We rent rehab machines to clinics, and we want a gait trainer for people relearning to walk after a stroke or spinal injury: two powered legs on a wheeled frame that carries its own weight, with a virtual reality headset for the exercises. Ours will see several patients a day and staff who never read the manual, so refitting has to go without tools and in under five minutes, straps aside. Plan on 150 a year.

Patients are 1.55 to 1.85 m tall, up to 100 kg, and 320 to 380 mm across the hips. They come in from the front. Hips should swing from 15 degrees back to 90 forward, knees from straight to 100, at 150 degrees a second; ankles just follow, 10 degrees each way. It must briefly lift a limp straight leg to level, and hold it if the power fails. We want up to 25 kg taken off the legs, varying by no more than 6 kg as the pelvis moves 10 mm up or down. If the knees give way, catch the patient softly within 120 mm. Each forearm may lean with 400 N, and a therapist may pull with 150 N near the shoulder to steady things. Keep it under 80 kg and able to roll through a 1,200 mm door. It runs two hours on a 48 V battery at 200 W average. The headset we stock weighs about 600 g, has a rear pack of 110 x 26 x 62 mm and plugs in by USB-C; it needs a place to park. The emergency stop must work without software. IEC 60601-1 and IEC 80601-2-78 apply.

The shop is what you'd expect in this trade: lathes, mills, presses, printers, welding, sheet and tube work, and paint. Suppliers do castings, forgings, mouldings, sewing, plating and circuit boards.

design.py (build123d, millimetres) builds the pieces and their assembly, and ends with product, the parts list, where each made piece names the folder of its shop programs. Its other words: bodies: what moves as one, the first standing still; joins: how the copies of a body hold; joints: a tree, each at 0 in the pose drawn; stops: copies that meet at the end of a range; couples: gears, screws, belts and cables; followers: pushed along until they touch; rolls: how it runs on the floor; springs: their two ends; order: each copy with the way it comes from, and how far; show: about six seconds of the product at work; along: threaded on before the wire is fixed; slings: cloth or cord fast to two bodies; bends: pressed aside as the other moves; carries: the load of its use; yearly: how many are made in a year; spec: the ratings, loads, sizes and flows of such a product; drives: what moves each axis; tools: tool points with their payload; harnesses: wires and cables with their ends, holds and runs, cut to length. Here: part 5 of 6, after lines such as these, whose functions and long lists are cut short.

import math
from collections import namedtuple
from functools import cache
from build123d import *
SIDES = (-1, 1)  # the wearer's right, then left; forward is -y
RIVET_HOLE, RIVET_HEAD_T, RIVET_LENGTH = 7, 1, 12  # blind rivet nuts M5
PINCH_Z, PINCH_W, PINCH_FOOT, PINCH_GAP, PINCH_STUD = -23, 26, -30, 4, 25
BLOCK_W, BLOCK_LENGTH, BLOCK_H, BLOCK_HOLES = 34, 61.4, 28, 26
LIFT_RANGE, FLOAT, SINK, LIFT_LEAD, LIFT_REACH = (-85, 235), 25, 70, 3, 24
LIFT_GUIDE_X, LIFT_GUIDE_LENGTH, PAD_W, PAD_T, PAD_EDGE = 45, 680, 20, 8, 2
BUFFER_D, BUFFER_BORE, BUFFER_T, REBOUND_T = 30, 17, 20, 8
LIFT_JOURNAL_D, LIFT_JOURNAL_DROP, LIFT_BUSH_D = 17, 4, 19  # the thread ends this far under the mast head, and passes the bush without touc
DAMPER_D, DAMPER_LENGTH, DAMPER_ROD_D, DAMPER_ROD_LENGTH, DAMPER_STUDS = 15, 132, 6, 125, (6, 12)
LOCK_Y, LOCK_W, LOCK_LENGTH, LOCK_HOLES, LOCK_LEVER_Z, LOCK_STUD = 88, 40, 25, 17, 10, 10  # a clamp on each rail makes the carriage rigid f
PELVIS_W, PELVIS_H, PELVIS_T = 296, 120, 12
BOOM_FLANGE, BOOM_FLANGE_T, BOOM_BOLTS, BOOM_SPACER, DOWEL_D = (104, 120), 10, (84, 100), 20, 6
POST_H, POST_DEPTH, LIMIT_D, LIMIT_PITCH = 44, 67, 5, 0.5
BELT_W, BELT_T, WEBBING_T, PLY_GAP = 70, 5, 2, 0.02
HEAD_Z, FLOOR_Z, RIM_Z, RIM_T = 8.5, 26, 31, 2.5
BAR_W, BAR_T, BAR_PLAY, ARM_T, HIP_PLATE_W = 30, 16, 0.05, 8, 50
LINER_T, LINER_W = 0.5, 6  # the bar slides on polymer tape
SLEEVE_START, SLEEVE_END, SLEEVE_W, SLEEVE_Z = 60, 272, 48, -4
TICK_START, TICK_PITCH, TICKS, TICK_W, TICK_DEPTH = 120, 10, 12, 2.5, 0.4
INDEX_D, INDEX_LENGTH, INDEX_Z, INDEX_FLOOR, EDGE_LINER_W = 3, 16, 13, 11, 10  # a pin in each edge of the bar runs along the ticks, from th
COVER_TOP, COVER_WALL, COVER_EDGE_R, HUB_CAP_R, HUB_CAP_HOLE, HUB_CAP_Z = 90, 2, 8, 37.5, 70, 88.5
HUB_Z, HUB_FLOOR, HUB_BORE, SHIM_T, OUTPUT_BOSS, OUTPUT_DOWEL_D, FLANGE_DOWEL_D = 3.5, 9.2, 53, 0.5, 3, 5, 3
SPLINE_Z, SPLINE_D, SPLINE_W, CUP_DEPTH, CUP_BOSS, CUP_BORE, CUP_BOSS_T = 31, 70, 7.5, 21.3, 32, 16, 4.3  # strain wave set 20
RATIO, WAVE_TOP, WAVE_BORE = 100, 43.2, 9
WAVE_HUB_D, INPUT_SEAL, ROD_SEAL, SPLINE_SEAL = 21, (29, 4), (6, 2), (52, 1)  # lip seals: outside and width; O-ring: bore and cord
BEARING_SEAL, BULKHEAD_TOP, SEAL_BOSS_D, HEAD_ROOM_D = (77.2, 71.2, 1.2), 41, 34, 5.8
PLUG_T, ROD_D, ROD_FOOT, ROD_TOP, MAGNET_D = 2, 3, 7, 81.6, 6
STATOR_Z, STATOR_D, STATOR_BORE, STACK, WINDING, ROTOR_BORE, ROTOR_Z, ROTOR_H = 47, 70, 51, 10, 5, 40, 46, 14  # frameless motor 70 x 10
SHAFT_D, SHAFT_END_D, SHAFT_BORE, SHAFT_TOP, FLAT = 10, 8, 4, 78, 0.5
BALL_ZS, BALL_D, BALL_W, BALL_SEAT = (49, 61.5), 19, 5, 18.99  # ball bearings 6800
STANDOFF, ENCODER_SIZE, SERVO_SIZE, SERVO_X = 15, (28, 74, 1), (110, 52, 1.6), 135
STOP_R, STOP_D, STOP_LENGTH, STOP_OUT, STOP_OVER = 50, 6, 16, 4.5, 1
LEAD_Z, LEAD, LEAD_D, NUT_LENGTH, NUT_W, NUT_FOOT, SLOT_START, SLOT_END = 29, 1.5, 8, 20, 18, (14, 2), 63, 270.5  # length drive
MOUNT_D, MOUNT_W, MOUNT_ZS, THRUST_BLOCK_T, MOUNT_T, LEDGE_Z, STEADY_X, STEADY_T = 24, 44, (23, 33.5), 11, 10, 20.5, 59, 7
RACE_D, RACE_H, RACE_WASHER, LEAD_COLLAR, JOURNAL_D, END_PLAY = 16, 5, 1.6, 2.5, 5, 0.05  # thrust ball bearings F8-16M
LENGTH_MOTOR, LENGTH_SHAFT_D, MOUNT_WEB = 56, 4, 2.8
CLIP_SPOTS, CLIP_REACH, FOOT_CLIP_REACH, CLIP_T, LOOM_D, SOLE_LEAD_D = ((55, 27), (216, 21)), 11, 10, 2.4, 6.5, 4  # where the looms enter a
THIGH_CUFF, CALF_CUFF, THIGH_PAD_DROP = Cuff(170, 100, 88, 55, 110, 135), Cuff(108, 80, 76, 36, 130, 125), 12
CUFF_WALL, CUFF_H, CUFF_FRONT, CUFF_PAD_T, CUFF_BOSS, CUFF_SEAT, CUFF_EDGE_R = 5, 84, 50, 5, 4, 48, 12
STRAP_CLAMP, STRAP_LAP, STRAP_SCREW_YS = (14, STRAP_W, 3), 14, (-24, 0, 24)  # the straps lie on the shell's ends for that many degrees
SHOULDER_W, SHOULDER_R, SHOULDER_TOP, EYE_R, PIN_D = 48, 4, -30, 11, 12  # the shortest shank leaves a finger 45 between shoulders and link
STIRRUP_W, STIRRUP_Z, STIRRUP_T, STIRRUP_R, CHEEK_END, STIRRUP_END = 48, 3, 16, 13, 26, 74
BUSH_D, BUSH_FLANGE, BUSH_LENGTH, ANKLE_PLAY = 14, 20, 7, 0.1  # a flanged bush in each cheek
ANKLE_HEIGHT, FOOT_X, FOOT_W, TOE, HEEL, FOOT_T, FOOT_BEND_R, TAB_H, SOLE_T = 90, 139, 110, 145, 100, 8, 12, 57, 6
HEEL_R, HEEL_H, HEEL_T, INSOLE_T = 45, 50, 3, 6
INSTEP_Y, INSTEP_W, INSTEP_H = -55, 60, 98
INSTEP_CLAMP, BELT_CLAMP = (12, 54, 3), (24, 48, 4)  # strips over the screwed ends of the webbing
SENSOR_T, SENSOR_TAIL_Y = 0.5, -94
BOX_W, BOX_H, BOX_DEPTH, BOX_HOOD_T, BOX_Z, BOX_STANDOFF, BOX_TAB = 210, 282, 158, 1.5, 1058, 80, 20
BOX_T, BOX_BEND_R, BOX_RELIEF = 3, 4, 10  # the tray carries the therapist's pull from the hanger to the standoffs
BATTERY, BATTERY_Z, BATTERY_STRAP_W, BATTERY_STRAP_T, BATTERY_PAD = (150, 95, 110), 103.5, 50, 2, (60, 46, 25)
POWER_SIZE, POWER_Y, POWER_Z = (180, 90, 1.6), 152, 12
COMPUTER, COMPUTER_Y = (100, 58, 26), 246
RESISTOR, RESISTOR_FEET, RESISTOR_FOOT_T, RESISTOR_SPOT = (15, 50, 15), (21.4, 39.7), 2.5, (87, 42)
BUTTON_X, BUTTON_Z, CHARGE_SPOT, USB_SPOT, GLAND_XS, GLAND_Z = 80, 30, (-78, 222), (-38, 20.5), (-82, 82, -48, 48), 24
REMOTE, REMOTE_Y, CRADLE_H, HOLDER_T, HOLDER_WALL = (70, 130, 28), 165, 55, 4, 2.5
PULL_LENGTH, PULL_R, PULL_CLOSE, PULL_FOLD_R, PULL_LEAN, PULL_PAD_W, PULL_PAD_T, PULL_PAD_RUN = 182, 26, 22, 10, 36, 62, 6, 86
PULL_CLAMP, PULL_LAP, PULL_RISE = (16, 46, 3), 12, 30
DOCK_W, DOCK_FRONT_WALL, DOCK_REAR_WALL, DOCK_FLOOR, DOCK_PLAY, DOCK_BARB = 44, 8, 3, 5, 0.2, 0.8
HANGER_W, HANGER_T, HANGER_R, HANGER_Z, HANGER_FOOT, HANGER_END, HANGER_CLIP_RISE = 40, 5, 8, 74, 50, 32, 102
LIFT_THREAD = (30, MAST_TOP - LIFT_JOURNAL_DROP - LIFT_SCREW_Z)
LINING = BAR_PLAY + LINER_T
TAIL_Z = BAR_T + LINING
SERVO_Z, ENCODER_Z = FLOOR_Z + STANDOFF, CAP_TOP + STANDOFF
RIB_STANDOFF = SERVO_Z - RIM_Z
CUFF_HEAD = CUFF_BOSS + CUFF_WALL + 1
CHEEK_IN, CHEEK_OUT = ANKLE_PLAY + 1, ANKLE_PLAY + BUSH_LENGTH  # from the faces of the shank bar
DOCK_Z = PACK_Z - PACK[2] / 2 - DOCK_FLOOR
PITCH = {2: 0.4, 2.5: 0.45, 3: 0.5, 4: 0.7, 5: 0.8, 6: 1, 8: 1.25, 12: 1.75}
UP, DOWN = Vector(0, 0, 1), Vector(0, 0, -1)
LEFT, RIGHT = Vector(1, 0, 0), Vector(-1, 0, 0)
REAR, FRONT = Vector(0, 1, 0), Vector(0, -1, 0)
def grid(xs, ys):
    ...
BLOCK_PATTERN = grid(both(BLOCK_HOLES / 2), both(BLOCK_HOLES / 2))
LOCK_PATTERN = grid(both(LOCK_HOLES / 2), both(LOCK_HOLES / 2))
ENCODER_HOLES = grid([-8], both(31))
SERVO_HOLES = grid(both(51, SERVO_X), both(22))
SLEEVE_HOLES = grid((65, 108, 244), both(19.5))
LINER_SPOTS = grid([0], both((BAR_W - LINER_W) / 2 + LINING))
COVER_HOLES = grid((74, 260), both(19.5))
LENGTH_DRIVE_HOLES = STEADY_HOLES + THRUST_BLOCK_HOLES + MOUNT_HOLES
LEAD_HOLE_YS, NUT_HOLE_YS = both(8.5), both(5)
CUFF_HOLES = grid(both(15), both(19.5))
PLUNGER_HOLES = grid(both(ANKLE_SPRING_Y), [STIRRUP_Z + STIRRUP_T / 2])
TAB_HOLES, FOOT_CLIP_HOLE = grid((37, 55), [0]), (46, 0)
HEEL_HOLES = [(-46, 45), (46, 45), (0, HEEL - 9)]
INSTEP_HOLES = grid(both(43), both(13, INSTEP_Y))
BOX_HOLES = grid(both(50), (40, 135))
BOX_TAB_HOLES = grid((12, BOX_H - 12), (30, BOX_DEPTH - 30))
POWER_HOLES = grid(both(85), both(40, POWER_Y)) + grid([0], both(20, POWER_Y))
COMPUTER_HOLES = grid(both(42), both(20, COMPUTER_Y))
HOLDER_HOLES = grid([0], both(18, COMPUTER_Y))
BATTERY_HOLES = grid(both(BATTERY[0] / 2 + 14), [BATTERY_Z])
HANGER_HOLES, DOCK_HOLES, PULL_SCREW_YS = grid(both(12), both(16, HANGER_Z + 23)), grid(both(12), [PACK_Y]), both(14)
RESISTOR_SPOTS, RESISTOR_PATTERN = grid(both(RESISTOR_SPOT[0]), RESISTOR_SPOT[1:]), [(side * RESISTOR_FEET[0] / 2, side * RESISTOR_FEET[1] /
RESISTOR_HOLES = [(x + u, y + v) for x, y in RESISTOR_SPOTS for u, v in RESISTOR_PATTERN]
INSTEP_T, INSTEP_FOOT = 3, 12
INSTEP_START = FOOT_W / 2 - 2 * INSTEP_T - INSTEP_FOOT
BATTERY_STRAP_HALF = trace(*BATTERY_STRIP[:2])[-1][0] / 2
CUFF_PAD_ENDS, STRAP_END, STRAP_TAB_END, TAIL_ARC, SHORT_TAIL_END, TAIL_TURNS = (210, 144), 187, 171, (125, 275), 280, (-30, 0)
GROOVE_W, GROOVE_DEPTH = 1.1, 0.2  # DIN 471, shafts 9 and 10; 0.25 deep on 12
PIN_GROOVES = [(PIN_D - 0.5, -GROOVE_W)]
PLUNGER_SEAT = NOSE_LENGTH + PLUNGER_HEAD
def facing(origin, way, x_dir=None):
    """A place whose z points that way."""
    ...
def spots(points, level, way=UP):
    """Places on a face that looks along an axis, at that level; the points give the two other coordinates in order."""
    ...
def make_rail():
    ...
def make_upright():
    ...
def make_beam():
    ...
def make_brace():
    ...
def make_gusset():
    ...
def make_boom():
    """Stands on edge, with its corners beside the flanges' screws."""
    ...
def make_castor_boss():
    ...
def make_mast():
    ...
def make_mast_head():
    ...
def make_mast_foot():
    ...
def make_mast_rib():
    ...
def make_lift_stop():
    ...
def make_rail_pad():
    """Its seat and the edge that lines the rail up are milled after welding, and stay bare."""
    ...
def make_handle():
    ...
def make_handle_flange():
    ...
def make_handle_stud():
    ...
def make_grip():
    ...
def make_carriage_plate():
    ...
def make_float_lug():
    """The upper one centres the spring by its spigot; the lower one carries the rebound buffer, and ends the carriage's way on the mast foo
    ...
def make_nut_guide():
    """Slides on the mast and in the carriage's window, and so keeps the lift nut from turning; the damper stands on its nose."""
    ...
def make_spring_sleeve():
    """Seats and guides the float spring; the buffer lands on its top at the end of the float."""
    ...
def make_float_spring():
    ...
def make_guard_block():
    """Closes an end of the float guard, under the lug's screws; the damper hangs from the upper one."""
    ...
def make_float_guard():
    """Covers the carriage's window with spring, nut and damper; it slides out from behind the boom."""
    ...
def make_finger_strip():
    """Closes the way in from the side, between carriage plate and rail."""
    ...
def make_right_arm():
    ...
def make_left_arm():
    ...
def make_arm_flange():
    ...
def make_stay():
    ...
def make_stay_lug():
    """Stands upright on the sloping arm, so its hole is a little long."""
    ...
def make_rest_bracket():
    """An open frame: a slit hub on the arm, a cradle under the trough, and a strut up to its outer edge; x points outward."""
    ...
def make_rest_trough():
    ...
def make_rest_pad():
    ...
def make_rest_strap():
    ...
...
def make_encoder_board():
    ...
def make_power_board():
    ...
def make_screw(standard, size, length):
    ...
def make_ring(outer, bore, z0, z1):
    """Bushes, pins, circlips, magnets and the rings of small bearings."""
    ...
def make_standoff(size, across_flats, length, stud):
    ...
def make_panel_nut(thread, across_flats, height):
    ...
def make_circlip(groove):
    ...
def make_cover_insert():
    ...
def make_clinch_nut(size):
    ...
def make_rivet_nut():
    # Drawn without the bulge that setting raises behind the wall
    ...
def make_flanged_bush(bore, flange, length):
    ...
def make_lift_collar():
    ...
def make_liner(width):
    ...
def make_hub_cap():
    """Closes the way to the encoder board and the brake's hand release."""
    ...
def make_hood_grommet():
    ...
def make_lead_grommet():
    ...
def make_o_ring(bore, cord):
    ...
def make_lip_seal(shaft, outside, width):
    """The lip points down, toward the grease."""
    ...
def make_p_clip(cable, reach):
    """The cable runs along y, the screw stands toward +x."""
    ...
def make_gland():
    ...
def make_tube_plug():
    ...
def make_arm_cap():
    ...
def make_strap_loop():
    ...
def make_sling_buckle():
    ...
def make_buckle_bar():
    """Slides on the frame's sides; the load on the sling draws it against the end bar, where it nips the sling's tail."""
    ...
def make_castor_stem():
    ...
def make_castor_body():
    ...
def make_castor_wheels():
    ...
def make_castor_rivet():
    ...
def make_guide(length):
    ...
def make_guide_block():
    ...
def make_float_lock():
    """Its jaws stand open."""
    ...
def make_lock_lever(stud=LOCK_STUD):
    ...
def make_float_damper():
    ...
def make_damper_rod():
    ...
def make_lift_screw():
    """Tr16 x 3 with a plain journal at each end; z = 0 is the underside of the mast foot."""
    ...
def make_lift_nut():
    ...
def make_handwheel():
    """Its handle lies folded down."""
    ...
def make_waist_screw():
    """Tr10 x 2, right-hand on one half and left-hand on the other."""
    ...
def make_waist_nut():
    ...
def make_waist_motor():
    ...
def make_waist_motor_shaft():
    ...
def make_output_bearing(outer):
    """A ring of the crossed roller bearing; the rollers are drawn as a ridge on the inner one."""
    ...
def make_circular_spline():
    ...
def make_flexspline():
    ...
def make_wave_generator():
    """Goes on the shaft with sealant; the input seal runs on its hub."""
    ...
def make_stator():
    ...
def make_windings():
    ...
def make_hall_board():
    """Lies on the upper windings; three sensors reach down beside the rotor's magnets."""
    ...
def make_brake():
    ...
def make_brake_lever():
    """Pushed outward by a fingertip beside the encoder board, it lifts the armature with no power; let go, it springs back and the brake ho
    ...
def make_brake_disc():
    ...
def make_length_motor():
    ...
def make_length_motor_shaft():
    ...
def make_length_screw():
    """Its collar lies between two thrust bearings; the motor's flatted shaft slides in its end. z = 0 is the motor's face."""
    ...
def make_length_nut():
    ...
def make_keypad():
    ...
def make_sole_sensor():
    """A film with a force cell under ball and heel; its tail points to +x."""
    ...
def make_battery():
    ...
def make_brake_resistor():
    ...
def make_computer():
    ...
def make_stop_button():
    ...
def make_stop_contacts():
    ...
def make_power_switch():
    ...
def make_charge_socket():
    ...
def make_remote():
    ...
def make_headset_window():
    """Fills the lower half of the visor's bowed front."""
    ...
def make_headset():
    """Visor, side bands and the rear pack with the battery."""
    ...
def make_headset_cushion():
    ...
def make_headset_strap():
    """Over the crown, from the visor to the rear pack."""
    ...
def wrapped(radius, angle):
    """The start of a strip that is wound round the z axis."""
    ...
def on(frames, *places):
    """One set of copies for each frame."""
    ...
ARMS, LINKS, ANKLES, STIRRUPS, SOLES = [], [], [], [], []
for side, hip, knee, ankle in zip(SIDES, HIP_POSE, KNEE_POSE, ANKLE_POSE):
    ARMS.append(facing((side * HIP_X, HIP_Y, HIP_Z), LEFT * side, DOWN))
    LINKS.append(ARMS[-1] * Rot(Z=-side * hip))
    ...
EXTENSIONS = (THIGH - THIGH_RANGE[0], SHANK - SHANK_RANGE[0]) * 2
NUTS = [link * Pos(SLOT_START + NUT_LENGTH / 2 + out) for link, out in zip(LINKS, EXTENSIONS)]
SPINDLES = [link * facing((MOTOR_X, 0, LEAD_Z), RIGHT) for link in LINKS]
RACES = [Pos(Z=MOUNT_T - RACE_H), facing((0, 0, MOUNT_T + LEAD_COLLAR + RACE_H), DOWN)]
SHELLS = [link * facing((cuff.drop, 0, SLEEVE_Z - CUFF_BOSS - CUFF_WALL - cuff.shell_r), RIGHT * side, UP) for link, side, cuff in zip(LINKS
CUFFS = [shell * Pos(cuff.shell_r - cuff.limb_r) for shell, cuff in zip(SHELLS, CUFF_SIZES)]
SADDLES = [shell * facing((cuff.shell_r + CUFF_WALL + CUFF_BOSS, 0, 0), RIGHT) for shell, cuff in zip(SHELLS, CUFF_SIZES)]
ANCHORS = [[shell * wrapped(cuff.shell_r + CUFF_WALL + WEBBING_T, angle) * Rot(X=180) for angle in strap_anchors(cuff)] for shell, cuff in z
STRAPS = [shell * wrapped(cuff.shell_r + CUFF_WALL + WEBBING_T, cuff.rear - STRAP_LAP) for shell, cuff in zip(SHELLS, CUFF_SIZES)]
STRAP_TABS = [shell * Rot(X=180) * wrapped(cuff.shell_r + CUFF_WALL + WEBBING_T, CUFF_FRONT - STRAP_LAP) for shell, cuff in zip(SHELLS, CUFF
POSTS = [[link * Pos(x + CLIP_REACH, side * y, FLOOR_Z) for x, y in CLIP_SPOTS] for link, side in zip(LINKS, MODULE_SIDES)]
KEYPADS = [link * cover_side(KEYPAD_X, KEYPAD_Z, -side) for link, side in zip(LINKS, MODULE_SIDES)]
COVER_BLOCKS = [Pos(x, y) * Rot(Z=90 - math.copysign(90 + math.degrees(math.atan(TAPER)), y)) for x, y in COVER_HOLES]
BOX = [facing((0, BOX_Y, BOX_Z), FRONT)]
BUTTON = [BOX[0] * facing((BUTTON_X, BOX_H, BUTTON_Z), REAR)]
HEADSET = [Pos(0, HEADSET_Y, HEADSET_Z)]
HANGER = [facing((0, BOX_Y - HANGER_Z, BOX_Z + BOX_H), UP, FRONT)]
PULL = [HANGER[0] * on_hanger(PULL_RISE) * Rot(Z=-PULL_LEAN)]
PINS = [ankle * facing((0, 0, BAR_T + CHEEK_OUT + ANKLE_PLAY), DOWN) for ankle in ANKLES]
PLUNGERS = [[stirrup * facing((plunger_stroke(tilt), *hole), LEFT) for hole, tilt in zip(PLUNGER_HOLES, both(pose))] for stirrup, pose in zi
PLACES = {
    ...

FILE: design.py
    "Encoder screw": on(LINKS, *spots(ENCODER_HOLES, ENCODER_Z + ENCODER_SIZE[2])),
    "Sleeve": on(LINKS),
    "Sleeve screw": on(LINKS, *spots(SLEEVE_HOLES, FLOOR_Z - 4)),
    "Link liner": on(LINKS, *spots(LINER_SPOTS, TAIL_Z, DOWN)),
    "Sleeve liner": on(LINKS, *spots(LINER_SPOTS, -LINING)),
    "Edge liner": on(LINKS, *[facing((0, side * (BAR_W / 2 + LINING), INDEX_FLOOR / 2), FRONT * side) for side in SIDES]),
    "Motor mount": on(LINKS),
    "Thrust block": on(LINKS),
    "Screw steady": on(LINKS),
    "Mount screw": on(LINKS, *spots(LENGTH_DRIVE_HOLES, MOUNT_ZS[1])),
    "Length motor": on(SPINDLES),
    "Length motor shaft": on(SPINDLES),
    "Length motor screw": on(SPINDLES, *spots(grid(LEAD_HOLE_YS, [0]), MOUNT_WEB)),
    "Length bearing seat": on(SPINDLES, *RACES),
    "Length bearing washer": on(SPINDLES, *RACES),
    "Length screw": on(SPINDLES),
    "Length nut": on(NUTS),
    "Length nut screw": on(NUTS, *spots(grid([0], NUT_HOLE_YS), 5, DOWN)),
    "Index pin": on([link * Pos(TICK_START + out) for link, out in zip(LINKS, EXTENSIONS)], *[facing((0, side * (SLEEVE_W / 2 - INDEX_LENGTH), INDEX_Z), REAR * side) for side in SIDES]),
    "Servo standoff": on(LINKS, *spots(SERVO_HOLES, FLOOR_Z)),
    "Servo board": on(LINKS, Pos(SERVO_X, 0, SERVO_Z)),
    "Servo screw": on(LINKS, *spots(SERVO_HOLES, SERVO_Z + SERVO_SIZE[2])),
    "Rib standoff": on([posts[0] for posts in POSTS], Pos(Z=RIM_Z - FLOOR_Z)),
    "Clip standoff": on([posts[1] for posts in POSTS]),
    "Loom clip": [[post * Pos(-CLIP_REACH, 0, STANDOFF) for post in posts[:2 - k % 2]] for k, posts in enumerate(POSTS)],
    "Clip screw": [[post * Pos(Z=STANDOFF + CLIP_T) for post in posts] for posts in POSTS],
    "Right cover": on(LINKS[:2]),
    "Left cover": on(LINKS[2:]),
    "Cover block": on(LINKS, *COVER_BLOCKS[:2]),
    "Cover end block": on(LINKS, *COVER_BLOCKS[2:]),
    "Hub cap": on(LINKS, Pos(Z=HUB_CAP_Z)),
    "Keypad": on(KEYPADS),
    "Cover insert": on(LINKS, *spots(COVER_HOLES, FLOOR_Z, DOWN)),
    "Cover screw": on(LINKS, *spots(COVER_HOLES, SLEEVE_Z, DOWN)),

    "Thigh saddle": on(SADDLES[::2]),
    "Calf saddle": on(SADDLES[1::2]),
    "Cuff screw": on(SADDLES, *spots([(y, x) for x, y in CUFF_HOLES], CUFF_HEAD)),
    "Thigh shell": on(SHELLS[::2], wrapped(THIGH_CUFF.shell_r + CUFF_WALL, -CUFF_FRONT)),
    "Calf shell": on(SHELLS[1::2], wrapped(CALF_CUFF.shell_r + CUFF_WALL, -CUFF_FRONT)),
    "Thigh pad": on([cuff * Pos(Z=-side * THIGH_PAD_DROP) for cuff, side in zip(CUFFS[::2], SIDES)], wrapped(THIGH_CUFF.limb_r, -CUFF_PAD_ENDS[0])),
    "Calf pad": on(CUFFS[1::2], wrapped(CALF_CUFF.limb_r, -CUFF_PAD_ENDS[0])),
    "Thigh strap": on(STRAPS[::2]),
    "Calf strap": on(STRAPS[1::2]),
    "Thigh tab": on(STRAP_TABS[::2]),
    "Calf tab": on(STRAP_TABS[1::2]),
    "Strap clamp": ANCHORS,
    "Strap screw": [[clamp * Pos(0, y, STRAP_CLAMP[2]) for clamp in clamps for y in STRAP_SCREW_YS] for clamps in ANCHORS],
    "Thigh strap end": [[cuff * wrapped(THIGH_CUFF.limb_r + 2 * WEBBING_T, TAIL_ARC[0] + turn)] for cuff, turn in zip(CUFFS[::2], TAIL_TURNS)],
    "Calf strap end": on(CUFFS[3:], wrapped(CALF_CUFF.limb_r + 2 * WEBBING_T, TAIL_ARC[0])),
    "Short strap end": on(CUFFS[1:2], wrapped(CALF_CUFF.limb_r + 2 * WEBBING_T, TAIL_ARC[0])),

    "Shank bar": on(ANKLES),
    "Ankle pin": on(PINS),
    "Ankle circlip": on(PINS, Pos(Z=-1)),
    "Ankle plunger": PLUNGERS,
    "Pressed ankle spring": on(PLUNGERS[0][1:], Pos(Z=PLUNGER_SEAT)),
    "Ankle spring": on([PLUNGERS[0][0], *PLUNGERS[1]], Pos(Z=PLUNGER_SEAT)),
    "Spring set screw": on(STIRRUPS, *spots(PLUNGER_HOLES, STIRRUP_END, LEFT)),
    "Stirrup": on(STIRRUPS),
    "Ankle bush": on(STIRRUPS, Pos(Z=-CHEEK_IN), facing((0, 0, BAR_T + CHEEK_IN), DOWN)),
    "Stirrup screw": on(STIRRUPS, *spots(TAB_HOLES, STIRRUP_Z - FOOT_T, DOWN)),
    "Foot clip": [[posts[1] * Pos(-FOOT_CLIP_REACH, 0, STANDOFF), stirrup * Pos(*FOOT_CLIP_HOLE, STIRRUP_Z + STIRRUP_T) * Rot(Z=180) * Pos(-FOOT_CLIP_REACH)]
                  for posts, stirrup in zip(POSTS[1::2], STIRRUPS)],
    "Foot clip screw": on(STIRRUPS, Pos(*FOOT_CLIP_HOLE, STIRRUP_Z + STIRRUP_T + CLIP_T)),
    "Right foot plate": on(SOLES[:1]),
    "Left foot plate": on(SOLES[1:]),
    "Sole": on(SOLES, Pos(Z=-SOLE_T)),
    "Sole sensor": on([sole * Pos(Z=FOOT_T + SENSOR_T / 2) * Rot(Y=turn) for sole, turn in zip(SOLES, (180, 0))]),
    "Insole": on(SOLES, Pos(Z=FOOT_T)),
    "Heel cup": on(SOLES, Pos(Z=FOOT_T)),
    "Instep strap": on(SOLES, Pos(INSTEP_START, INSTEP_Y, FOOT_T)),
    "Instep tab": on(SOLES, Pos(-INSTEP_START, INSTEP_Y, FOOT_T) * Rot(Z=180)),
    "Instep clamp": on(SOLES, *[Pos(x, INSTEP_Y, FOOT_T + INSTEP_T) for x, _ in INSTEP_HOLES[::2]]),
    "Instep screw": on(SOLES, *spots(INSTEP_HOLES, FOOT_T + INSTEP_T + INSTEP_CLAMP[2])),
    "Heel screw": on(SOLES, *spots(HEEL_HOLES, FOOT_T + HEEL_T)),

    "Box standoff": on(BOX, *spots(BOX_HOLES, -BOX_STANDOFF)),
    "Box tray": on(BOX),
    "Box screw": on(BOX, *spots(BOX_HOLES, BOX_T)),
    "Box hood nut": on(BOX, *[place for side in SIDES for place in spots(BOX_TAB_HOLES, side * (BOX_W / 2 - BOX_T), RIGHT * side)]),
    "Box hood": on(BOX),
    "Box hood screw": on(BOX, *[place for side in SIDES for place in spots(BOX_TAB_HOLES, side * (BOX_W / 2 + BOX_HOOD_T), LEFT * side)]),
    "Power standoff": on(BOX, *spots(POWER_HOLES, 0)),
    "Power board": on(BOX, Pos(0, POWER_Y, POWER_Z)),
    "Power board screw": on(BOX, *spots(POWER_HOLES, POWER_Z + POWER_SIZE[2])),
    "Resistor nut": on(BOX, *spots(RESISTOR_HOLES, 0, DOWN)),
    "Brake resistor": on(BOX, *spots(RESISTOR_SPOTS, BOX_T)),
    "Resistor screw": on(BOX, *spots(RESISTOR_HOLES, BOX_T + RESISTOR_FOOT_T)),
    "Computer": on(BOX, Pos(0, COMPUTER_Y, BOX_T)),
    "Computer screw": on(BOX, *spots(COMPUTER_HOLES, 0, DOWN)),
    "Battery": on(BOX, Pos(0, BOX_T, BATTERY_Z)),
    "Battery pad": on(BOX, facing((0, BOX_T + (BATTERY[1] + BATTERY_PAD[2]) / 2, BOX_T), FRONT)),
    "Battery strap": on(BOX, facing((-BATTERY_STRAP_HALF, BOX_T, BATTERY_Z), REAR)),
    "Battery nut": on(BOX, *spots(BATTERY_HOLES, 0, FRONT)),
    "Battery screw": on(BOX, *spots(BATTERY_HOLES, BOX_T + BATTERY_STRAP_T, REAR)),
    "Gland": on(BOX, *spots(grid(GLAND_XS, [GLAND_Z]), 0, FRONT)),
    "Gland nut": on(BOX, *spots(grid(GLAND_XS, [GLAND_Z]), BOX_T, REAR)),
    "Stop button": on(BUTTON),
    "Stop button nut": on(BUTTON, facing((0, 0, -BOX_T), DOWN)),
    "Stop contacts": on(BUTTON),
    "Power switch": on(BOX, facing((-BUTTON_X, BOX_H, BUTTON_Z), REAR)),
    "Charge socket": on(BOX, *spots([CHARGE_SPOT], BOX_T, DOWN)),
    "Charge socket nut": on(BOX, *spots([CHARGE_SPOT], 0, DOWN)),
    "Remote holder": on(BOX),
    "Holder screw": on(BOX, *spots(HOLDER_HOLES, -HOLDER_T, DOWN)),
    "Hand controller": on(BOX, Pos(0, REMOTE_Y, -HOLDER_T - REMOTE[2] - 0.2)),
    "Hanger": on(HANGER),
    "Hanger nut": on(BOX, *spots(HANGER_HOLES, BOX_H - BOX_T, FRONT)),
    "Hanger screw": on(BOX, *spots(HANGER_HOLES, BOX_H + HANGER_T, REAR)),
    "Pull loop": on(PULL, Pos(-PULL_LAP)),
    "Loop pad": on(PULL, Pos(PULL_LENGTH - PULL_PAD_RUN - PULL_LAP, 0, -PULL_PAD_T)),
    "Loop clamp": on(PULL, Pos(Z=2 * WEBBING_T)),
    "Loop screw": on(PULL, *spots(grid([0], PULL_SCREW_YS), 2 * WEBBING_T + PULL_CLAMP[2])),
    "Headset dock": on(HEADSET),

    "Dock screw": on(HEADSET, *spots(DOCK_HOLES, DOCK_Z + DOCK_FLOOR)),
    "Headset": on(HEADSET),
    "Headset window": on(HEADSET),
    "Headset cushion": on(HEADSET),
    "Headset strap": on(HEADSET),
    "Headset clip": on(HANGER, on_hanger(HANGER_CLIP_RISE) * Rot(Z=90 - PULL_LEAN) * Pos(-FOOT_CLIP_REACH)),
    "Headset clip screw": on(HANGER, on_hanger(HANGER_CLIP_RISE) * Pos(Z=CLIP_T)),
}

SCREWS = {  # those of the lift, the pelvis and the legs go in with medium thread locker, but for the cover screws
    "Handle screw": ("ISO7380", 5, 20), "Lift rail screw": ("ISO4762", 4, 16), "Handwheel set screw": ("ISO4026", 6, 8), "Collar set screw": ("ISO4026", 6, 8),
    "Nut guide screw": ("ISO10642", 4, 20), "Lug screw": ("ISO10642", 6, 45), "Carriage screw": ("ISO10642", 4, 16), "Arm screw": ("ISO4762", 8, 18),
    "Trough screw": ("ISO10642", 5, 12), "Boom screw": ("ISO10642", 8, 20), "Waist rail screw": ("ISO4762", 4, 20),
    "End block screw": ("ISO4762", 5, 16), "Waist motor screw": ("ISO10642", 3, 12), "Gear set screw": ("ISO4026", 4, 6), "Slide screw": ("ISO4762", 4, 12),
    "Bracket screw": ("ISO10642", 6, 30), "Bracket clip screw": ("ISO7380", 4, 10), "Post screw": ("ISO10642", 5, 20), "Back plate screw": ("ISO7380", 5, 12),
    "Pelvis hood screw": ("ISO7380", 4, 10), "Belt screw": ("ISO10642", 5, 25), "Hip screw": ("ISO10642", 6, 30), "Output screw": ("ISO10642", 5, 12),
    "Cup screw": ("ISO4762", 5, 12), "Flange screw": ("ISO4762", 3, 10), "Spline screw": ("ISO4762", 3, 12), "Housing screw": ("ISO4762", 3, 40),
    "Brake screw": ("ISO4762", 2.5, 12), "Encoder screw": ("ISO7380", 2.5, 5), "Sleeve screw": ("ISO4762", 4, 16),
    "Mount screw": ("ISO4762", 3, 16), "Length motor screw": ("ISO4762", 2, 6), "Length nut screw": ("ISO4762", 4, 16), "Servo screw": ("ISO7380", 3, 6),
    "Clip screw": ("ISO7380", 4, 8), "Cover screw": ("ISO7380", 4, 35), "Cuff screw": ("ISO7380", 4, 20), "Strap screw": ("ISO10642", 4, 10),
    "Spring set screw": ("ISO4026", 12, 12), "Stirrup screw": ("ISO7380", 8, 20), "Foot clip screw": ("ISO7380", 4, 8), "Heel screw": ("ISO7380", 4, 10), "Instep screw": ("ISO10642", 4, 12),
    "Box screw": ("ISO7380", 6, 12), "Box hood screw": ("ISO7380", 3, 8), "Power board screw": ("ISO7380", 3, 6), "Computer screw": ("ISO7380", 3, 8),
    "Battery screw": ("ISO7380", 4, 8), "Holder screw": ("ISO10642", 4, 12), "Hanger screw": ("ISO7380", 4, 12), "Loop screw": ("ISO10642", 4, 12), "Dock screw": ("ISO10642", 4, 10),
    "Float guard screw": ("ISO7380", 4, 10), "Finger strip screw": ("ISO10642", 4, 16), "Spacer screw": ("ISO10642", 8, 40), "Flag screw": ("ISO10642", 3, 8),
    "Headset clip screw": ("ISO7380", 4, 8), "Resistor screw": ("ISO7380", 3, 8),
}


def placed(name, piece=None):
    piece = piece or make_screw(*SCREWS[name])
    return [place * piece for places in PLACES[name] for place in places]


if __name__ == "__main__":
    assembly = Compound(children=[
        *placed("Rail", make_rail()),  # Rail
        *placed("Upright", make_upright()),  # Upright
        *placed("Brace", make_brace()),  # Brace
        *placed("Beam", make_beam()),  # Beam
        *placed("Gusset", make_gusset()),  # Gusset
        *placed("Mast", make_mast()),  # Mast
        *placed("Mast rib", make_mast_rib()),  # Mast rib
        *placed("Mast head", make_mast_head()),  # Mast head
        *placed("Mast foot", make_mast_foot()),  # Mast foot
        *placed("Rail pad", make_rail_pad()),  # Rail pad
        *placed("Tube plug", make_tube_plug()),  # Tube plug
        *placed("Castor boss", make_castor_boss()),  # Castor boss
        *placed("Castor stem", make_castor_stem()),  # Castor stem
        *placed("Castor body", make_castor_body()),  # Castor body
        *placed("Castor wheels", make_castor_wheels()),  # Castor wheels
        *placed("Castor rivet", make_castor_rivet()),  # Castor rivet
        *placed("Rivet nut", make_rivet_nut()),  # Rivet nut
        *placed("Handle flange", make_handle_flange()),  # Handle flange
        *placed("Handle", make_handle()),  # Handle
        *placed("Handle stud", make_handle_stud()),  # Handle stud
        *placed("Grip", make_grip()),  # Grip
        *placed("Handle screw"),  # Handle screw
        *placed("Lift rail", make_guide(LIFT_GUIDE_LENGTH)),  # Lift rail
        *placed("Lift rail screw"),  # Lift rail screw
        *placed("Lift block", make_guide_block()),  # Lift block
        *placed("Float lock", make_float_lock()),  # Float lock
        *placed("Lock lever", make_lock_lever()),  # Lock lever
        *placed("Lift stop", make_lift_stop()),  # Lift stop
        *placed("Lift screw", make_lift_screw()),  # Lift screw
        *placed("Lift collar", make_lift_collar()),  # Lift collar
        *placed("Collar set screw"),  # Collar set screw
        *placed("Upper lift bush", make_ring(LIFT_BUSH_D, LIFT_JOURNAL_D, 0, 8)),  # Upper lift bush
        *placed("Lower lift bush", make_flanged_bush(12, 20, 9)),  # Lower lift bush
        *placed("Thrust bearing seat", make_ring(30, 18, 0, 6.2)),  # Thrust bearing seat
        *placed("Thrust bearing washer", make_ring(29.8, LIFT_JOURNAL_D, 6.2, 9)),  # Thrust bearing washer
        *placed("Handwheel", make_handwheel()),  # Handwheel
        *placed("Handwheel set screw"),  # Handwheel set screw
        *placed("Lift nut", make_lift_nut()),  # Lift nut
        *placed("Nut guide", make_nut_guide()),  # Nut guide
        *placed("Nut guide screw"),  # Nut guide screw
        *placed("Spring sleeve", make_spring_sleeve()),  # Spring sleeve
        *placed("Float spring", make_float_spring()),  # Float spring
        *placed("Float lug", make_float_lug()),  # Float lug
        *placed("Float buffer", make_ring(BUFFER_D, BUFFER_BORE, -BUFFER_T, 0)),  # Float buffer
        *placed("Rebound buffer", make_ring(BUFFER_D, BUFFER_BORE, 0, REBOUND_T)),  # Rebound buffer
        *placed("Float damper", make_float_damper()),  # Float damper
        *placed("Damper rod", make_damper_rod()),  # Damper rod
        *placed("Guard block", make_guard_block()),  # Guard block
        *placed("Lug screw"),  # Lug screw
        *placed("Float guard", make_float_guard()),  # Float guard
        *placed("Float guard screw"),  # Float guard screw
        *placed("Finger strip", make_finger_strip()),  # Finger strip
        *placed("Finger strip screw"),  # Finger strip screw
        *placed("Carriage plate", make_carriage_plate()),  # Carriage plate
        *placed("Carriage screw"),  # Carriage screw
        *placed("Arm flange", make_arm_flange()),  # Arm flange
        *placed("Arm screw"),  # Arm screw
        *placed("Right arm", make_right_arm()),  # Right arm
        *placed("Left arm", make_left_arm()),  # Left arm
        *placed("Arm cap", make_arm_cap()),  # Arm cap
        *placed("Stay", make_stay()),  # Stay
        *placed("Stay lug", make_stay_lug()),  # Stay lug
        *placed("Rest bracket", make_rest_bracket()),  # Rest bracket
        *placed("Clamp lever", make_lock_lever(PINCH_STUD)),  # Clamp lever
        *placed("Rest trough", make_rest_trough()),  # Rest trough
        *placed("Trough screw"),  # Trough screw
        *placed("Rest pad", make_rest_pad()),  # Rest pad
        *placed("Rest strap", make_rest_strap()),  # Rest strap
        *placed("Rest strap end", make_rest_strap_end()),  # Rest strap end
        *placed("Strap loop", make_strap_loop()),  # Strap loop
        *placed("Boom spacer", make_boom_spacer()),  # Boom spacer
        *placed("Spacer screw"),  # Spacer screw
        *placed("Spacer dowel", make_ring(DOWEL_D, 0, 0, 40)),  # Spacer dowel
        *placed("Boom flange", make_boom_flange()),  # Boom flange
        *placed("Boom", make_boom()),  # Boom
        *placed("Boom screw"),  # Boom screw
        *placed("Boom dowel", make_ring(DOWEL_D, 0, 0, 16)),  # Boom dowel
        *placed("Pelvis plate", make_pelvis_plate()),  # Pelvis plate
        *placed("Waist rail", make_guide(PELVIS_W)),  # Waist rail
        *placed("Waist block", make_guide_block()),  # Waist block
        *placed("Waist rail screw"),  # Waist rail screw
        *placed("Waist screw", make_waist_screw()),  # Waist screw
        *placed("Waist nut", make_waist_nut()),  # Waist nut
        *placed("End block", make_end_block()),  # End block
        *placed("End block screw"),  # End block screw
        *placed("Waist bush", make_flanged_bush(8, 15, 7.5)),  # Waist bush
        *placed("Waist motor", make_waist_motor()),  # Waist motor
        *placed("Waist motor shaft", make_waist_motor_shaft()),  # Waist motor shaft
        *placed("Waist motor screw"),  # Waist motor screw
        *placed("Waist gear", make_waist_gear()),  # Waist gear
        *placed("Gear set screw"),  # Gear set screw
        *placed("Limit switch", make_ring(5, 0, 0, 25)),  # Limit switch
        *placed("Limit switch nut", make_panel_nut(LIMIT_D, 8, 2.5)),  # Limit switch nut
        *placed("Limit flag", make_limit_flag()),  # Limit flag
        *placed("Flag screw"),  # Flag screw
        *placed("Slide plate", make_slide_plate()),  # Slide plate
        *placed("Slide screw"),  # Slide screw
        *placed("Hip bracket", make_hip_bracket()),  # Hip bracket
        *placed("Bracket screw"),  # Bracket screw
        *placed("Bracket clip", make_p_clip(LOOM_D, CLIP_REACH)),  # Bracket clip
        *placed("Bracket clip screw"),  # Bracket clip screw
        *placed("Back post", make_back_post()),  # Back post
        *placed("Post screw"),  # Post screw
        *placed("Back plate", make_back_plate()),  # Back plate
        *placed("Back plate screw"),  # Back plate screw
        *placed("Back pad", make_back_pad()),  # Back pad
        *placed("Pelvis hood", make_pelvis_hood()),  # Pelvis hood
        *placed("Pelvis hood screw"),  # Pelvis hood screw
        *placed("Hood grommet", make_hood_grommet()),  # Hood grommet
        *placed("Belt tab", make_belt_tab()),  # Belt tab
        *placed("Waist belt", make_waist_belt()),  # Waist belt
        *placed("Sling tab", make_sling_tab()),  # Sling tab
        *placed("Sling buckle", make_sling_buckle()),  # Sling buckle
        *placed("Buckle bar", make_buckle_bar()),  # Buckle bar
        *placed("Seat sling", make_seat_sling()),  # Seat sling
        *placed("Sling keeper", make_sling_keeper()),  # Sling keeper
        *placed("Safety sling", make_safety_sling()),  # Safety sling
        *placed("Seat pad", make_seat_pad()),  # Seat pad
        *placed("Belt clamp", make_belt_clamp()),  # Belt clamp
        *placed("Belt screw"),  # Belt screw
        *placed("Hip plate", make_hip_plate()),  # Hip plate
        *placed("Hip screw"),  # Hip screw
        *placed("Thigh bar", make_thigh_bar()),  # Thigh bar
        *placed("Output screw"),  # Output screw
        *placed("Output dowel", make_ring(OUTPUT_DOWEL_D, 0, 0, 12)),  # Output dowel
        *placed("Output hub", make_output_hub()),  # Output hub
        *placed("Output bearing inner ring", make_output_bearing(False)),  # Output bearing inner ring
        *placed("Cup shim", make_cup_shim()),  # Cup shim
        *placed("Flexspline", make_flexspline()),  # Flexspline
        *placed("Cup plug", make_cup_plug()),  # Cup plug
        *placed("Cup screw"),  # Cup screw
        *placed("Encoder rod", make_encoder_rod()),  # Encoder rod
        *placed("Magnet cup", make_magnet_cup()),  # Magnet cup
        *placed("Output magnet", make_ring(MAGNET_D, 0, 0, 1.5)),  # Output magnet
        *placed("Link", make_link()),  # Link
        *placed("Stop pin", make_ring(STOP_D, 0, 0, STOP_LENGTH)),  # Stop pin
        *placed("Output bearing outer ring", make_output_bearing(True)),  # Output bearing outer ring
        *placed("Output bearing seal", make_ring(*BEARING_SEAL[:2], 0.2, BEARING_SEAL[2])),  # Output bearing seal
        *placed("Gear flange", make_gear_flange()),  # Gear flange
        *placed("Flange dowel", make_ring(FLANGE_DOWEL_D, 0, 0, 10)),  # Flange dowel
        *placed("Flange screw"),  # Flange screw
        *placed("Circular spline", make_circular_spline()),  # Circular spline
        *placed("Spline screw"),  # Spline screw
        *placed("Housing seal", make_o_ring(SPLINE_D, 1.5)),  # Housing seal
        *placed("Spline seal", make_o_ring(*SPLINE_SEAL)),  # Spline seal
        *placed("Input seal", make_lip_seal(WAVE_HUB_D, *INPUT_SEAL)),  # Input seal
        *placed("Motor housing", make_motor_housing()),  # Motor housing
        *placed("Stator", make_stator()),  # Stator
        *placed("Windings", make_windings()),  # Windings
        *placed("Hall sensors", make_hall_board()),  # Hall sensors
        *placed("Lead grommet", make_lead_grommet()),  # Lead grommet
        *placed("Motor cap", make_motor_cap()),  # Motor cap
        *placed("Housing screw"),  # Housing screw
        *placed("Rotor bearing outer ring", make_ring(BALL_D, 13.3, 0, BALL_W)),  # Rotor bearing outer ring
        *placed("Rotor bearing inner ring", make_ring(12.9, SHAFT_D, 0, BALL_W)),  # Rotor bearing inner ring
        *placed("Motor shaft", make_motor_shaft()),  # Motor shaft
        *placed("Rotor hub", make_rotor_hub()),  # Rotor hub
        *placed("Rotor", make_ring(STATOR_BORE - 1.2, ROTOR_BORE, 0, ROTOR_H)),  # Rotor
        *placed("Wave generator", make_wave_generator()),  # Wave generator
        *placed("Rod seal", make_lip_seal(ROD_D, *ROD_SEAL)),  # Rod seal
        *placed("Wave circlip", make_circlip(WAVE_BORE - 2 * GROOVE_DEPTH)),  # Wave circlip
        *placed("Bearing circlip", make_circlip(SHAFT_D - 2 * GROOVE_DEPTH)),  # Bearing circlip
        *placed("Brake", make_brake()),  # Brake
        *placed("Brake lever", make_brake_lever()),  # Brake lever
        *placed("Brake disc", make_brake_disc()),  # Brake disc
        *placed("Brake screw"),  # Brake screw
        *placed("Encoder standoff", make_standoff(2.5, 4.5, STANDOFF, 3)),  # Encoder standoff
        *placed("Encoder board", make_encoder_board()),  # Encoder board
        *placed("Encoder screw"),  # Encoder screw
        *placed("Sleeve", make_sleeve()),  # Sleeve
        *placed("Sleeve screw"),  # Sleeve screw
        *placed("Link liner", make_liner(LINER_W)),  # Link liner
        *placed("Sleeve liner", make_liner(LINER_W)),  # Sleeve liner
        *placed("Edge liner", make_liner(EDGE_LINER_W)),  # Edge liner
        *placed("Motor mount", make_motor_mount()),  # Motor mount
        *placed("Thrust block", make_thrust_block()),  # Thrust block
        *placed("Screw steady", make_screw_steady()),  # Screw steady
        *placed("Mount screw"),  # Mount screw
        *placed("Length motor", make_length_motor()),  # Length motor
        *placed("Length motor shaft", make_length_motor_shaft()),  # Length motor shaft
        *placed("Length motor screw"),  # Length motor screw
        *placed("Length bearing seat", make_ring(RACE_D, LEAD_D + 0.2, 0, RACE_H - RACE_WASHER)),  # Length bearing seat
        *placed("Length bearing washer", make_ring(RACE_D - 0.2, LEAD_D, RACE_H - RACE_WASHER, RACE_H)),  # Length bearing washer
        *placed("Length screw", make_length_screw()),  # Length screw
        *placed("Length nut", make_length_nut()),  # Length nut
        *placed("Length nut screw"),  # Length nut screw
        *placed("Index pin", make_ring(INDEX_D, 0, 0, INDEX_LENGTH)),  # Index pin
        *placed("Servo standoff", make_standoff(3, 5.5, STANDOFF, 6)),  # Servo standoff
        *placed("Servo board", make_servo_board()),  # Servo board
        *placed("Servo screw"),  # Servo screw
        *placed("Rib standoff", make_standoff(4, 7, RIB_STANDOFF, 6)),  # Rib standoff
        *placed("Clip standoff", make_standoff(4, 7, STANDOFF, 8)),  # Clip standoff
        *placed("Loom clip", make_p_clip(LOOM_D, CLIP_REACH)),  # Loom clip
        *placed("Clip screw"),  # Clip screw
        *placed("Right cover", make_right_cover()),  # Right cover
        *placed("Left cover", make_left_cover()),  # Left cover
        *placed("Cover block", make_cover_block()),  # Cover block
        *placed("Cover end block", make_cover_end_block()),  # Cover end block
        *placed("Hub cap", make_hub_cap()),  # Hub cap
        *placed("Keypad", make_keypad()),  # Keypad
        *placed("Cover insert", make_cover_insert()),  # Cover insert
        *placed("Cover screw"),  # Cover screw
        *placed("Thigh saddle", make_thigh_saddle()),  # Thigh saddle
        *placed("Calf saddle", make_calf_saddle()),  # Calf saddle
        *placed("Cuff screw"),  # Cuff screw
        *placed("Thigh shell", make_thigh_shell()),  # Thigh shell
        *placed("Calf shell", make_calf_shell()),  # Calf shell
        *placed("Thigh pad", make_thigh_pad()),  # Thigh pad
        *placed("Calf pad", make_calf_pad()),  # Calf pad
        *placed("Thigh strap", make_thigh_strap()),  # Thigh strap
        *placed("Calf strap", make_calf_strap()),  # Calf strap
        *placed("Thigh tab", make_thigh_tab()),  # Thigh tab
        *placed("Calf tab", make_calf_tab()),  # Calf tab
        *placed("Strap clamp", make_strap_clamp()),  # Strap clamp
        *placed("Strap screw"),  # Strap screw
        *placed("Thigh strap end", make_thigh_strap_end()),  # Thigh strap end
        *placed("Calf strap end", make_calf_strap_end()),  # Calf strap end
        *placed("Short strap end", make_short_strap_end()),  # Short strap end
        *placed("Shank bar", make_shank_bar()),  # Shank bar
        *placed("Ankle pin", make_ankle_pin()),  # Ankle pin
        *placed("Ankle circlip", make_circlip(PIN_GROOVES[0][0])),  # Ankle circlip
        *placed("Ankle plunger", make_ankle_plunger()),  # Ankle plunger
        *placed("Pressed ankle spring", make_pressed_ankle_spring()),  # Pressed ankle spring
        *placed("Ankle spring", make_ankle_spring()),  # Ankle spring
        *placed("Spring set screw"),  # Spring set screw
        *placed("Stirrup", make_stirrup()),  # Stirrup
        *placed("Ankle bush", make_flanged_bush(PIN_D, BUSH_FLANGE, BUSH_LENGTH)),  # Ankle bush
        *placed("Stirrup screw"),  # Stirrup screw
        *placed("Foot clip", make_p_clip(SOLE_LEAD_D, FOOT_CLIP_REACH)),  # Foot clip
        *placed("Foot clip screw"),  # Foot clip screw
        *placed("Right foot plate", make_right_foot_plate()),  # Right foot plate
        *placed("Left foot plate", make_left_foot_plate()),  # Left foot plate
        *placed("Sole", make_sole()),  # Sole
        *placed("Sole sensor", make_sole_sensor()),  # Sole sensor
        *placed("Insole", make_insole()),  # Insole
        *placed("Heel cup", make_heel_cup()),  # Heel cup
        *placed("Instep strap", make_instep_strap()),  # Instep strap
        *placed("Instep tab", make_instep_tab()),  # Instep tab
        *placed("Instep clamp", make_instep_clamp()),  # Instep clamp
        *placed("Instep screw"),  # Instep screw
        *placed("Heel screw"),  # Heel screw
        *placed("Box standoff", make_standoff(6, 10, BOX_STANDOFF, 10)),  # Box standoff
        *placed("Box tray", make_box_tray()),  # Box tray
        *placed("Box screw"),  # Box screw
        *placed("Box hood nut", make_clinch_nut(3)),  # Box hood nut
        *placed("Box hood", make_box_hood()),  # Box hood
        *placed("Box hood screw"),  # Box hood screw
        *placed("Power standoff", make_ring(4.2, 3, 0, POWER_Z)),  # Power standoff
        *placed("Power board", make_power_board()),  # Power board
        *placed("Power board screw"),  # Power board screw
        *placed("Resistor nut", make_clinch_nut(3)),  # Resistor nut
        *placed("Brake resistor", make_brake_resistor()),  # Brake resistor
        *placed("Resistor screw"),  # Resistor screw
        *placed("Computer", make_computer()),  # Computer
        *placed("Computer screw"),  # Computer screw
        *placed("Battery", make_battery()),  # Battery
        *placed("Battery pad", make_battery_pad()),  # Battery pad
        *placed("Battery strap", make_battery_strap()),  # Battery strap
        *placed("Battery nut", make_clinch_nut(4)),  # Battery nut
        *placed("Battery screw"),  # Battery screw
        *placed("Gland", make_gland()),  # Gland
        *placed("Gland nut", make_panel_nut(12, 15, 4)),  # Gland nut
        *placed("Stop button", make_stop_button()),  # Stop button
        *placed("Stop button nut", make_ring(29, 22, 0, 6)),  # Stop button nut
        *placed("Stop contacts", make_stop_contacts()),  # Stop contacts
        *placed("Power switch", make_power_switch()),  # Power switch
        *placed("Charge socket", make_charge_socket()),  # Charge socket
        *placed("Charge socket nut", make_panel_nut(16, 18, 2)),  # Charge socket nut
        *placed("Remote holder", make_remote_holder()),  # Remote holder
        *placed("Holder screw"),  # Holder screw
        *placed("Hand controller", make_remote()),  # Hand controller
        *placed("Hanger", make_hanger()),  # Hanger
        *placed("Hanger nut", make_clinch_nut(4)),  # Hanger nut
        *placed("Hanger screw"),  # Hanger screw
        *placed("Pull loop", make_pull_loop()),  # Pull loop
        *placed("Loop pad", make_loop_pad()),  # Loop pad
        *placed("Loop clamp", make_loop_clamp()),  # Loop clamp
        *placed("Loop screw"),  # Loop screw
        *placed("Headset dock", make_headset_dock()),  # Headset dock
        *placed("Dock screw"),  # Dock screw
        *placed("Headset", make_headset()),  # Headset
        *placed("Headset window", make_headset_window()),  # Headset window
        *placed("Headset cushion", make_headset_cushion()),  # Headset cushion
        *placed("Headset strap", make_headset_strap()),  # Headset strap
        *placed("Headset clip", make_p_clip(SOLE_LEAD_D, FOOT_CLIP_REACH)),  # Headset clip
        *placed("Headset clip screw"),  # Headset clip screw
    ])


def named(names, k=None):
    """The copies of the pieces listed: all of them, or those of one set."""
    found = []
    for name in names.split(", "):
        counts = [len(places) for places in PLACES[name]]
        numbers = range(sum(counts)) if k is None else range(sum(counts[:k]), sum(counts[:k + 1]))
        found += [f"{name}-{n + 1}" for n in numbers]
    return found


def point(place, *local):
    return [round(v, 3) for v in (place * Pos(*local)).position]


def direction(place, way=UP):
    return [round(v, 6) for v in (place * Pos(way)).position - place.position]


def threads(places, size, length, pitch=None, male=False):
    return [{"male": male, "d": size, "pitch": pitch or PITCH[size], "from": point(p), "to": point(p, 0, 0, -length)} for p in places]


def bought(name, material, finish, grams, **more):
    return {"bought": name, "material": material, "finish": finish, "grams": grams, **more}


WHITE, BLACK, ANODISED = "#eef0e6 paint", "#1d1f22 paint", "#1d1f22 anodised aluminium"
MADE = [
    ("mild steel S235", WHITE, "Rail, Upright, Brace, Beam, Gusset, Mast, Mast rib, Mast head, Mast foot, Rail pad, Lift stop, Castor boss"),
    ("structural steel S355", WHITE, "Boom, Boom flange"),
    ("mild steel S235", "zinc steel", "Limit flag"),
    ("mild steel S235", BLACK, "Handle, Handle flange, Handle stud"),
    ("mild steel S235", "#666d79 paint", "Right arm, Left arm, Arm flange, Stay, Stay lug"),
    ("aluminium 6061-T6", "aluminium", "Carriage plate, Float lug, Guard block, Boom spacer, Pelvis plate, End block, Slide plate, Back post, Rest bracket, Motor housing, Motor cap, Motor mount, Thrust block"),
    ("aluminium 7075-T6", "aluminium", "Gear flange, Rotor hub"),
    ("aluminium 6061-T6", ANODISED, "Hip bracket, Sleeve, Thigh saddle, Calf saddle, Thigh shell, Calf shell"),
    ("aluminium 7075-T6", ANODISED, "Hip plate, Link, Thigh bar, Shank bar, Stirrup, Right foot plate, Left foot plate"),
    ("aluminium 5052-H32", ANODISED, "Back plate, Belt clamp, Strap clamp, Instep clamp, Loop clamp"),
    ("aluminium 5052-H32", WHITE, "Box tray, Box hood, Pelvis hood, Float guard, Hanger"),
    ("aluminium 5052-H32", "aluminium", "Battery strap"),
    ("steel C45", "steel", "Output hub, Cup plug, Motor shaft, Waist gear"),
    ("stainless steel 304", "stainless steel", "Cup shim, Encoder rod, Ankle pin"),
    ("brass C360", "brass", "Magnet cup, Ankle plunger"),
    ("spring steel", "spring steel", "Float spring, Ankle spring, Pressed ankle spring"),
    ("acetal (POM)", "white plastic", "Nut guide, Spring sleeve, Finger strip, Screw steady"),
    ("ABS", "#eef0e6 plastic", "Right cover, Left cover"),
    ("ABS", "#3d444f plastic", "Rest trough"),
    ("PA12", "#26282c plastic", "Heel cup, Remote holder, Headset dock, Cover block, Cover end block"),
    ("foam", "#17181a foam", "Rest pad, Back pad, Seat pad, Thigh pad, Calf pad, Insole, Battery pad, Loop pad"),
    ("fabric", "#1b1c1f fabric", "Waist belt, Seat sling, Sling tab, Sling keeper, Safety sling, Pull loop, Thigh strap, Thigh tab, Thigh strap end"),
    ("fabric", "#33373f fabric", "Belt tab, Calf strap, Calf tab, Calf strap end, Short strap end, Instep strap, Instep tab, Rest strap"),
    ("fabric", "#c6d2d4 fabric", "Rest strap end"),
    ("rubber", "black rubber", "Sole"),
    ("FR4", "green", "Servo board, Encoder board, Power board"),
]
CASTOR = "twin-wheel castor 100, M12 x 18, ball race, brake, 100 kg"
LIFT_GUIDE, WAIST_GUIDE = (f"profile rail and carriage 15, standard, {length} long, 11.4 kN" for length in (LIFT_GUIDE_LENGTH, PELVIS_W))
LIFT_SPINDLE, WAIST_SPINDLE = "lead screw Tr16 x 3 with flanged nut, machined ends", "lead screw Tr10 x 2, right and left hand, with two block nuts, machined ends"
DAMPER = "hydraulic orifice damper 6/15, stroke 105, 243 long, M5 studs, 40 N at 0.1 m/s and 1 kN at 0.5"
THRUST_BEARING, OUTPUT_BEARING = "axial ball bearing 51103", "crossed roller bearing 60 x 90 x 13, split outer ring, lip seals on both sides (UU), 24.3 kN"
REDUCER = "strain wave reducer, high-torque cup component set 20 (CSG-20-100-2A), ground solid hub with two flats in its bore, 100 to 1, 52 N m, peak 107"
TORQUE_MOTOR = "frameless torque motor 70 x 10 with Hall sensors and radial leads, bore 40, 0.75 N m"
WAIST_DRIVE = "planetary gear motor 28 mm, 12 V, 220 rpm, 0.2 N m, encoder"
LENGTH_DRIVE = "planetary gear motor 22 mm, 12 V, 120 rpm, 0.35 N m, encoder"
LENGTH_SPINDLE, LENGTH_BEARING = "lead screw Tr8 x 1.5 with block nut, machined ends and collar", "axial ball bearing F8-16M, 8 x 16 x 5, 5 kN static"
HOLDING_BRAKE = "slim spring-applied brake 1.3 N m, 12 V 7 W, bore 8, 56 x 14.5, hand release lever"
STOP_BUTTON, CHARGE_SOCKET = "latching emergency stop 22 mm, 2 NC, 125 V 6 A", "panel socket GX16, 2 pins, 125 V 7 A"
BAR_BUCKLE, GOGGLES = "sliding-bar buckle for webbing 50, welded wire frame, knurled bar, 4 kN", "virtual reality headset, USB-C, 5 V 7 W"
CIRCLIP, HARD_DOWEL = "circlip DIN 471, shaft {}", "hardened dowel pin {} m6 x {}, steel, ISO 8734"
SLIDE_TAPE = "self-adhesive polymer slide tape 0.5 x {}"
STUD_SPACER = "hexagon spacer M{} x {}, stud {}, key {}, {}"


def spacer(size, across_flats, length, stud, metal, grams):
    return bought(STUD_SPACER.format(size, length, stud, across_flats, metal), metal, metal, grams,
                  threads=threads([Pos()], size, stud, male=True) + threads([Pos(Z=length)], size, 2 * size))


PIECES = {
    **{name: {"folder": name.lower().replace(" ", "_"), "material": material, "finish": finish} for material, finish, names in MADE for name in names.split(", ")},
    **{name: {"bought": f"{standard} M{size}x{length}"} for name, (standard, size, length) in SCREWS.items()},
    "Boom dowel": {"bought": "ISO2338 6x16"},
    "Spacer dowel": {"bought": "ISO2338 6x40"},
    "Output dowel": bought(HARD_DOWEL.format(OUTPUT_DOWEL_D, 12), "hardened steel, 60 HRC", "ground steel", 1.85),
    "Flange dowel": bought(HARD_DOWEL.format(FLANGE_DOWEL_D, 10), "hardened steel, 60 HRC", "ground steel", 0.55),
    "Stop pin": bought(HARD_DOWEL.format(STOP_D, STOP_LENGTH), "hardened steel, 60 HRC", "ground steel", 3.55),
    "Index pin": bought(HARD_DOWEL.format(INDEX_D, INDEX_LENGTH), "hardened steel, 60 HRC", "ground steel", 0.89),
    "Rotor bearing outer ring": {"bought": "BEARING 6800"},
    "Rotor bearing inner ring": {"bought": "BEARING 6800"},
    "Housing seal": {"bought": "ORING 70x1.5"},
    "Spline seal": {"bought": "ORING 52x1"},
    "Input seal": bought("rotary shaft seal 21 x 29 x 4, type G, nbr", "rubber NBR", "black rubber", 1.9),
    "Rod seal": bought("rotary shaft seal 3 x 6 x 2, type G, nbr", "rubber NBR", "black rubber", 0.1),
    "Output magnet": {"bought": "MAGNET 6x1.5"},
    "Cover insert": {"bought": "INSERT M4x6"},
    "Power standoff": {"bought": "STANDOFF M3x12"},
    "Battery nut": {"bought": "CLINCH M4"},
    "Hanger nut": {"bought": "CLINCH M4"},
    "Resistor nut": {"bought": "CLINCH M3"},
    "Box hood nut": {"bought": "CLINCH M3"},
    "Limit switch nut": {"bought": "ISO4035 M5x0.5"},
    "Gland": {"bought": "GLAND M12"},
    "Gland nut": bought("gland locknut M12 x 1.5", "PA6", "grey plastic", 1, threads=threads([Pos(Z=4)], 12, 4, 1.5)),
    "Rivet nut": bought("blind rivet nut M5, flat head, sheet 0.5-3, steel", "zinc steel", "zinc steel", 1.96, threads=threads([Pos(Z=5.5 - RIVET_LENGTH)], 5, 5.5)),
    "Tube plug": bought("tube end plug or cap, plug for tube 60 x 60 x 2-3", "polyethylene", "#2a2c30 plastic", 19.4),
    "Arm cap": bought("push-on cap for round tube 30, 38 x 30", "rubber", "#2a2c30 rubber", 18),
    "Hood grommet": bought("grommet for a hole of 12, bore 8", "rubber", "black rubber", 0.7),
    "Lead grommet": bought("motor lead grommet 16 x 10 x 4, bores 5.4 and 2.8", "rubber", "black rubber", 0.6),
    "Float buffer": bought("polyurethane buffer ring 30 x 17 x 20, 80 Shore A", "polyurethane rubber", "black rubber", 11.5),
    "Rebound buffer": bought("polyurethane buffer ring 30 x 17 x 8, 80 Shore A", "polyurethane rubber", "black rubber", 4.6),
    "Float damper": bought(DAMPER, "steel", "black paint", 65, threads=threads([Pos(Z=DAMPER_STUDS[0])], 5, DAMPER_STUDS[0], male=True)),
    "Damper rod": bought(DAMPER, "steel", "chrome", 33, threads=threads([Pos()], 5, DAMPER_STUDS[1], male=True)),

    "Float lock": bought("hand clamp for profile rail 15, 28 high, holds 1.2 kN", "steel", "nickel", 130,
                         threads=threads(spots(LOCK_PATTERN, BLOCK_H), 4, 5) + [t for side in SIDES for t in threads(spots([(0, LOCK_LEVER_Z)], side * LOCK_W / 2, REAR * side), 5, LOCK_STUD + 1)]),
    "Lock lever": bought("adjustable hand lever 44, stud M5 x 10", "PA6-GF30", "black plastic", 15, threads=threads([Pos()], 5, LOCK_STUD, male=True)),
    "Clamp lever": bought("adjustable hand lever 44, stud M5 x 25", "PA6-GF30", "black plastic", 17, threads=threads([Pos()], 5, PINCH_STUD, male=True)),
    "Hub cap": bought("snap-in blanking cap for a hole of 70, wall 2 to 2.5", "PA6", "#d4d7d0 plastic", 8),
    "Link liner": bought(SLIDE_TAPE.format(LINER_W), "UHMW polyethylene", "black plastic", 0.6),
    "Sleeve liner": bought(SLIDE_TAPE.format(LINER_W), "UHMW polyethylene", "black plastic", 0.6),
    "Edge liner": bought(SLIDE_TAPE.format(EDGE_LINER_W), "UHMW polyethylene", "black plastic", 1),
    "Grip": bought("self-adhesive foam grip tape, wound 4 thick", "foam", "black foam", 14),
    "Sling buckle": bought(BAR_BUCKLE, "hardened steel", "black paint", 17),
    "Buckle bar": bought(BAR_BUCKLE, "hardened steel", "black paint", 26),
    "Strap loop": bought("welded wire loop for webbing 100, wire 4", "steel, nickel plated", "nickel", 25),
    "Castor stem": bought(CASTOR, "zinc steel", "zinc steel", 45, threads=threads([Pos(Z=18)], 12, 18, male=True)),
    "Castor body": bought(CASTOR, "PA6", "black plastic", 250),
    "Castor wheels": bought(CASTOR, "PA6", "black plastic", 305),
    "Castor rivet": bought(CASTOR, "zinc steel", "zinc steel", 25),
    "Lift rail": bought(LIFT_GUIDE, "bearing steel", "ground steel", 986),
    "Lift block": bought(LIFT_GUIDE, "bearing steel", "ground steel", 180, threads=threads(spots(BLOCK_PATTERN, BLOCK_H), 4, 5)),
    "Waist rail": bought(WAIST_GUIDE, "bearing steel", "ground steel", 430),
    "Waist block": bought(WAIST_GUIDE, "bearing steel", "ground steel", 180, threads=threads(spots(BLOCK_PATTERN, BLOCK_H), 4, 5)),
    "Lift screw": bought(LIFT_SPINDLE, "steel C45", "steel", 925, threads=threads([Pos(Z=LIFT_THREAD[1])], 16, LIFT_THREAD[1] - LIFT_THREAD[0], LIFT_LEAD, True)),
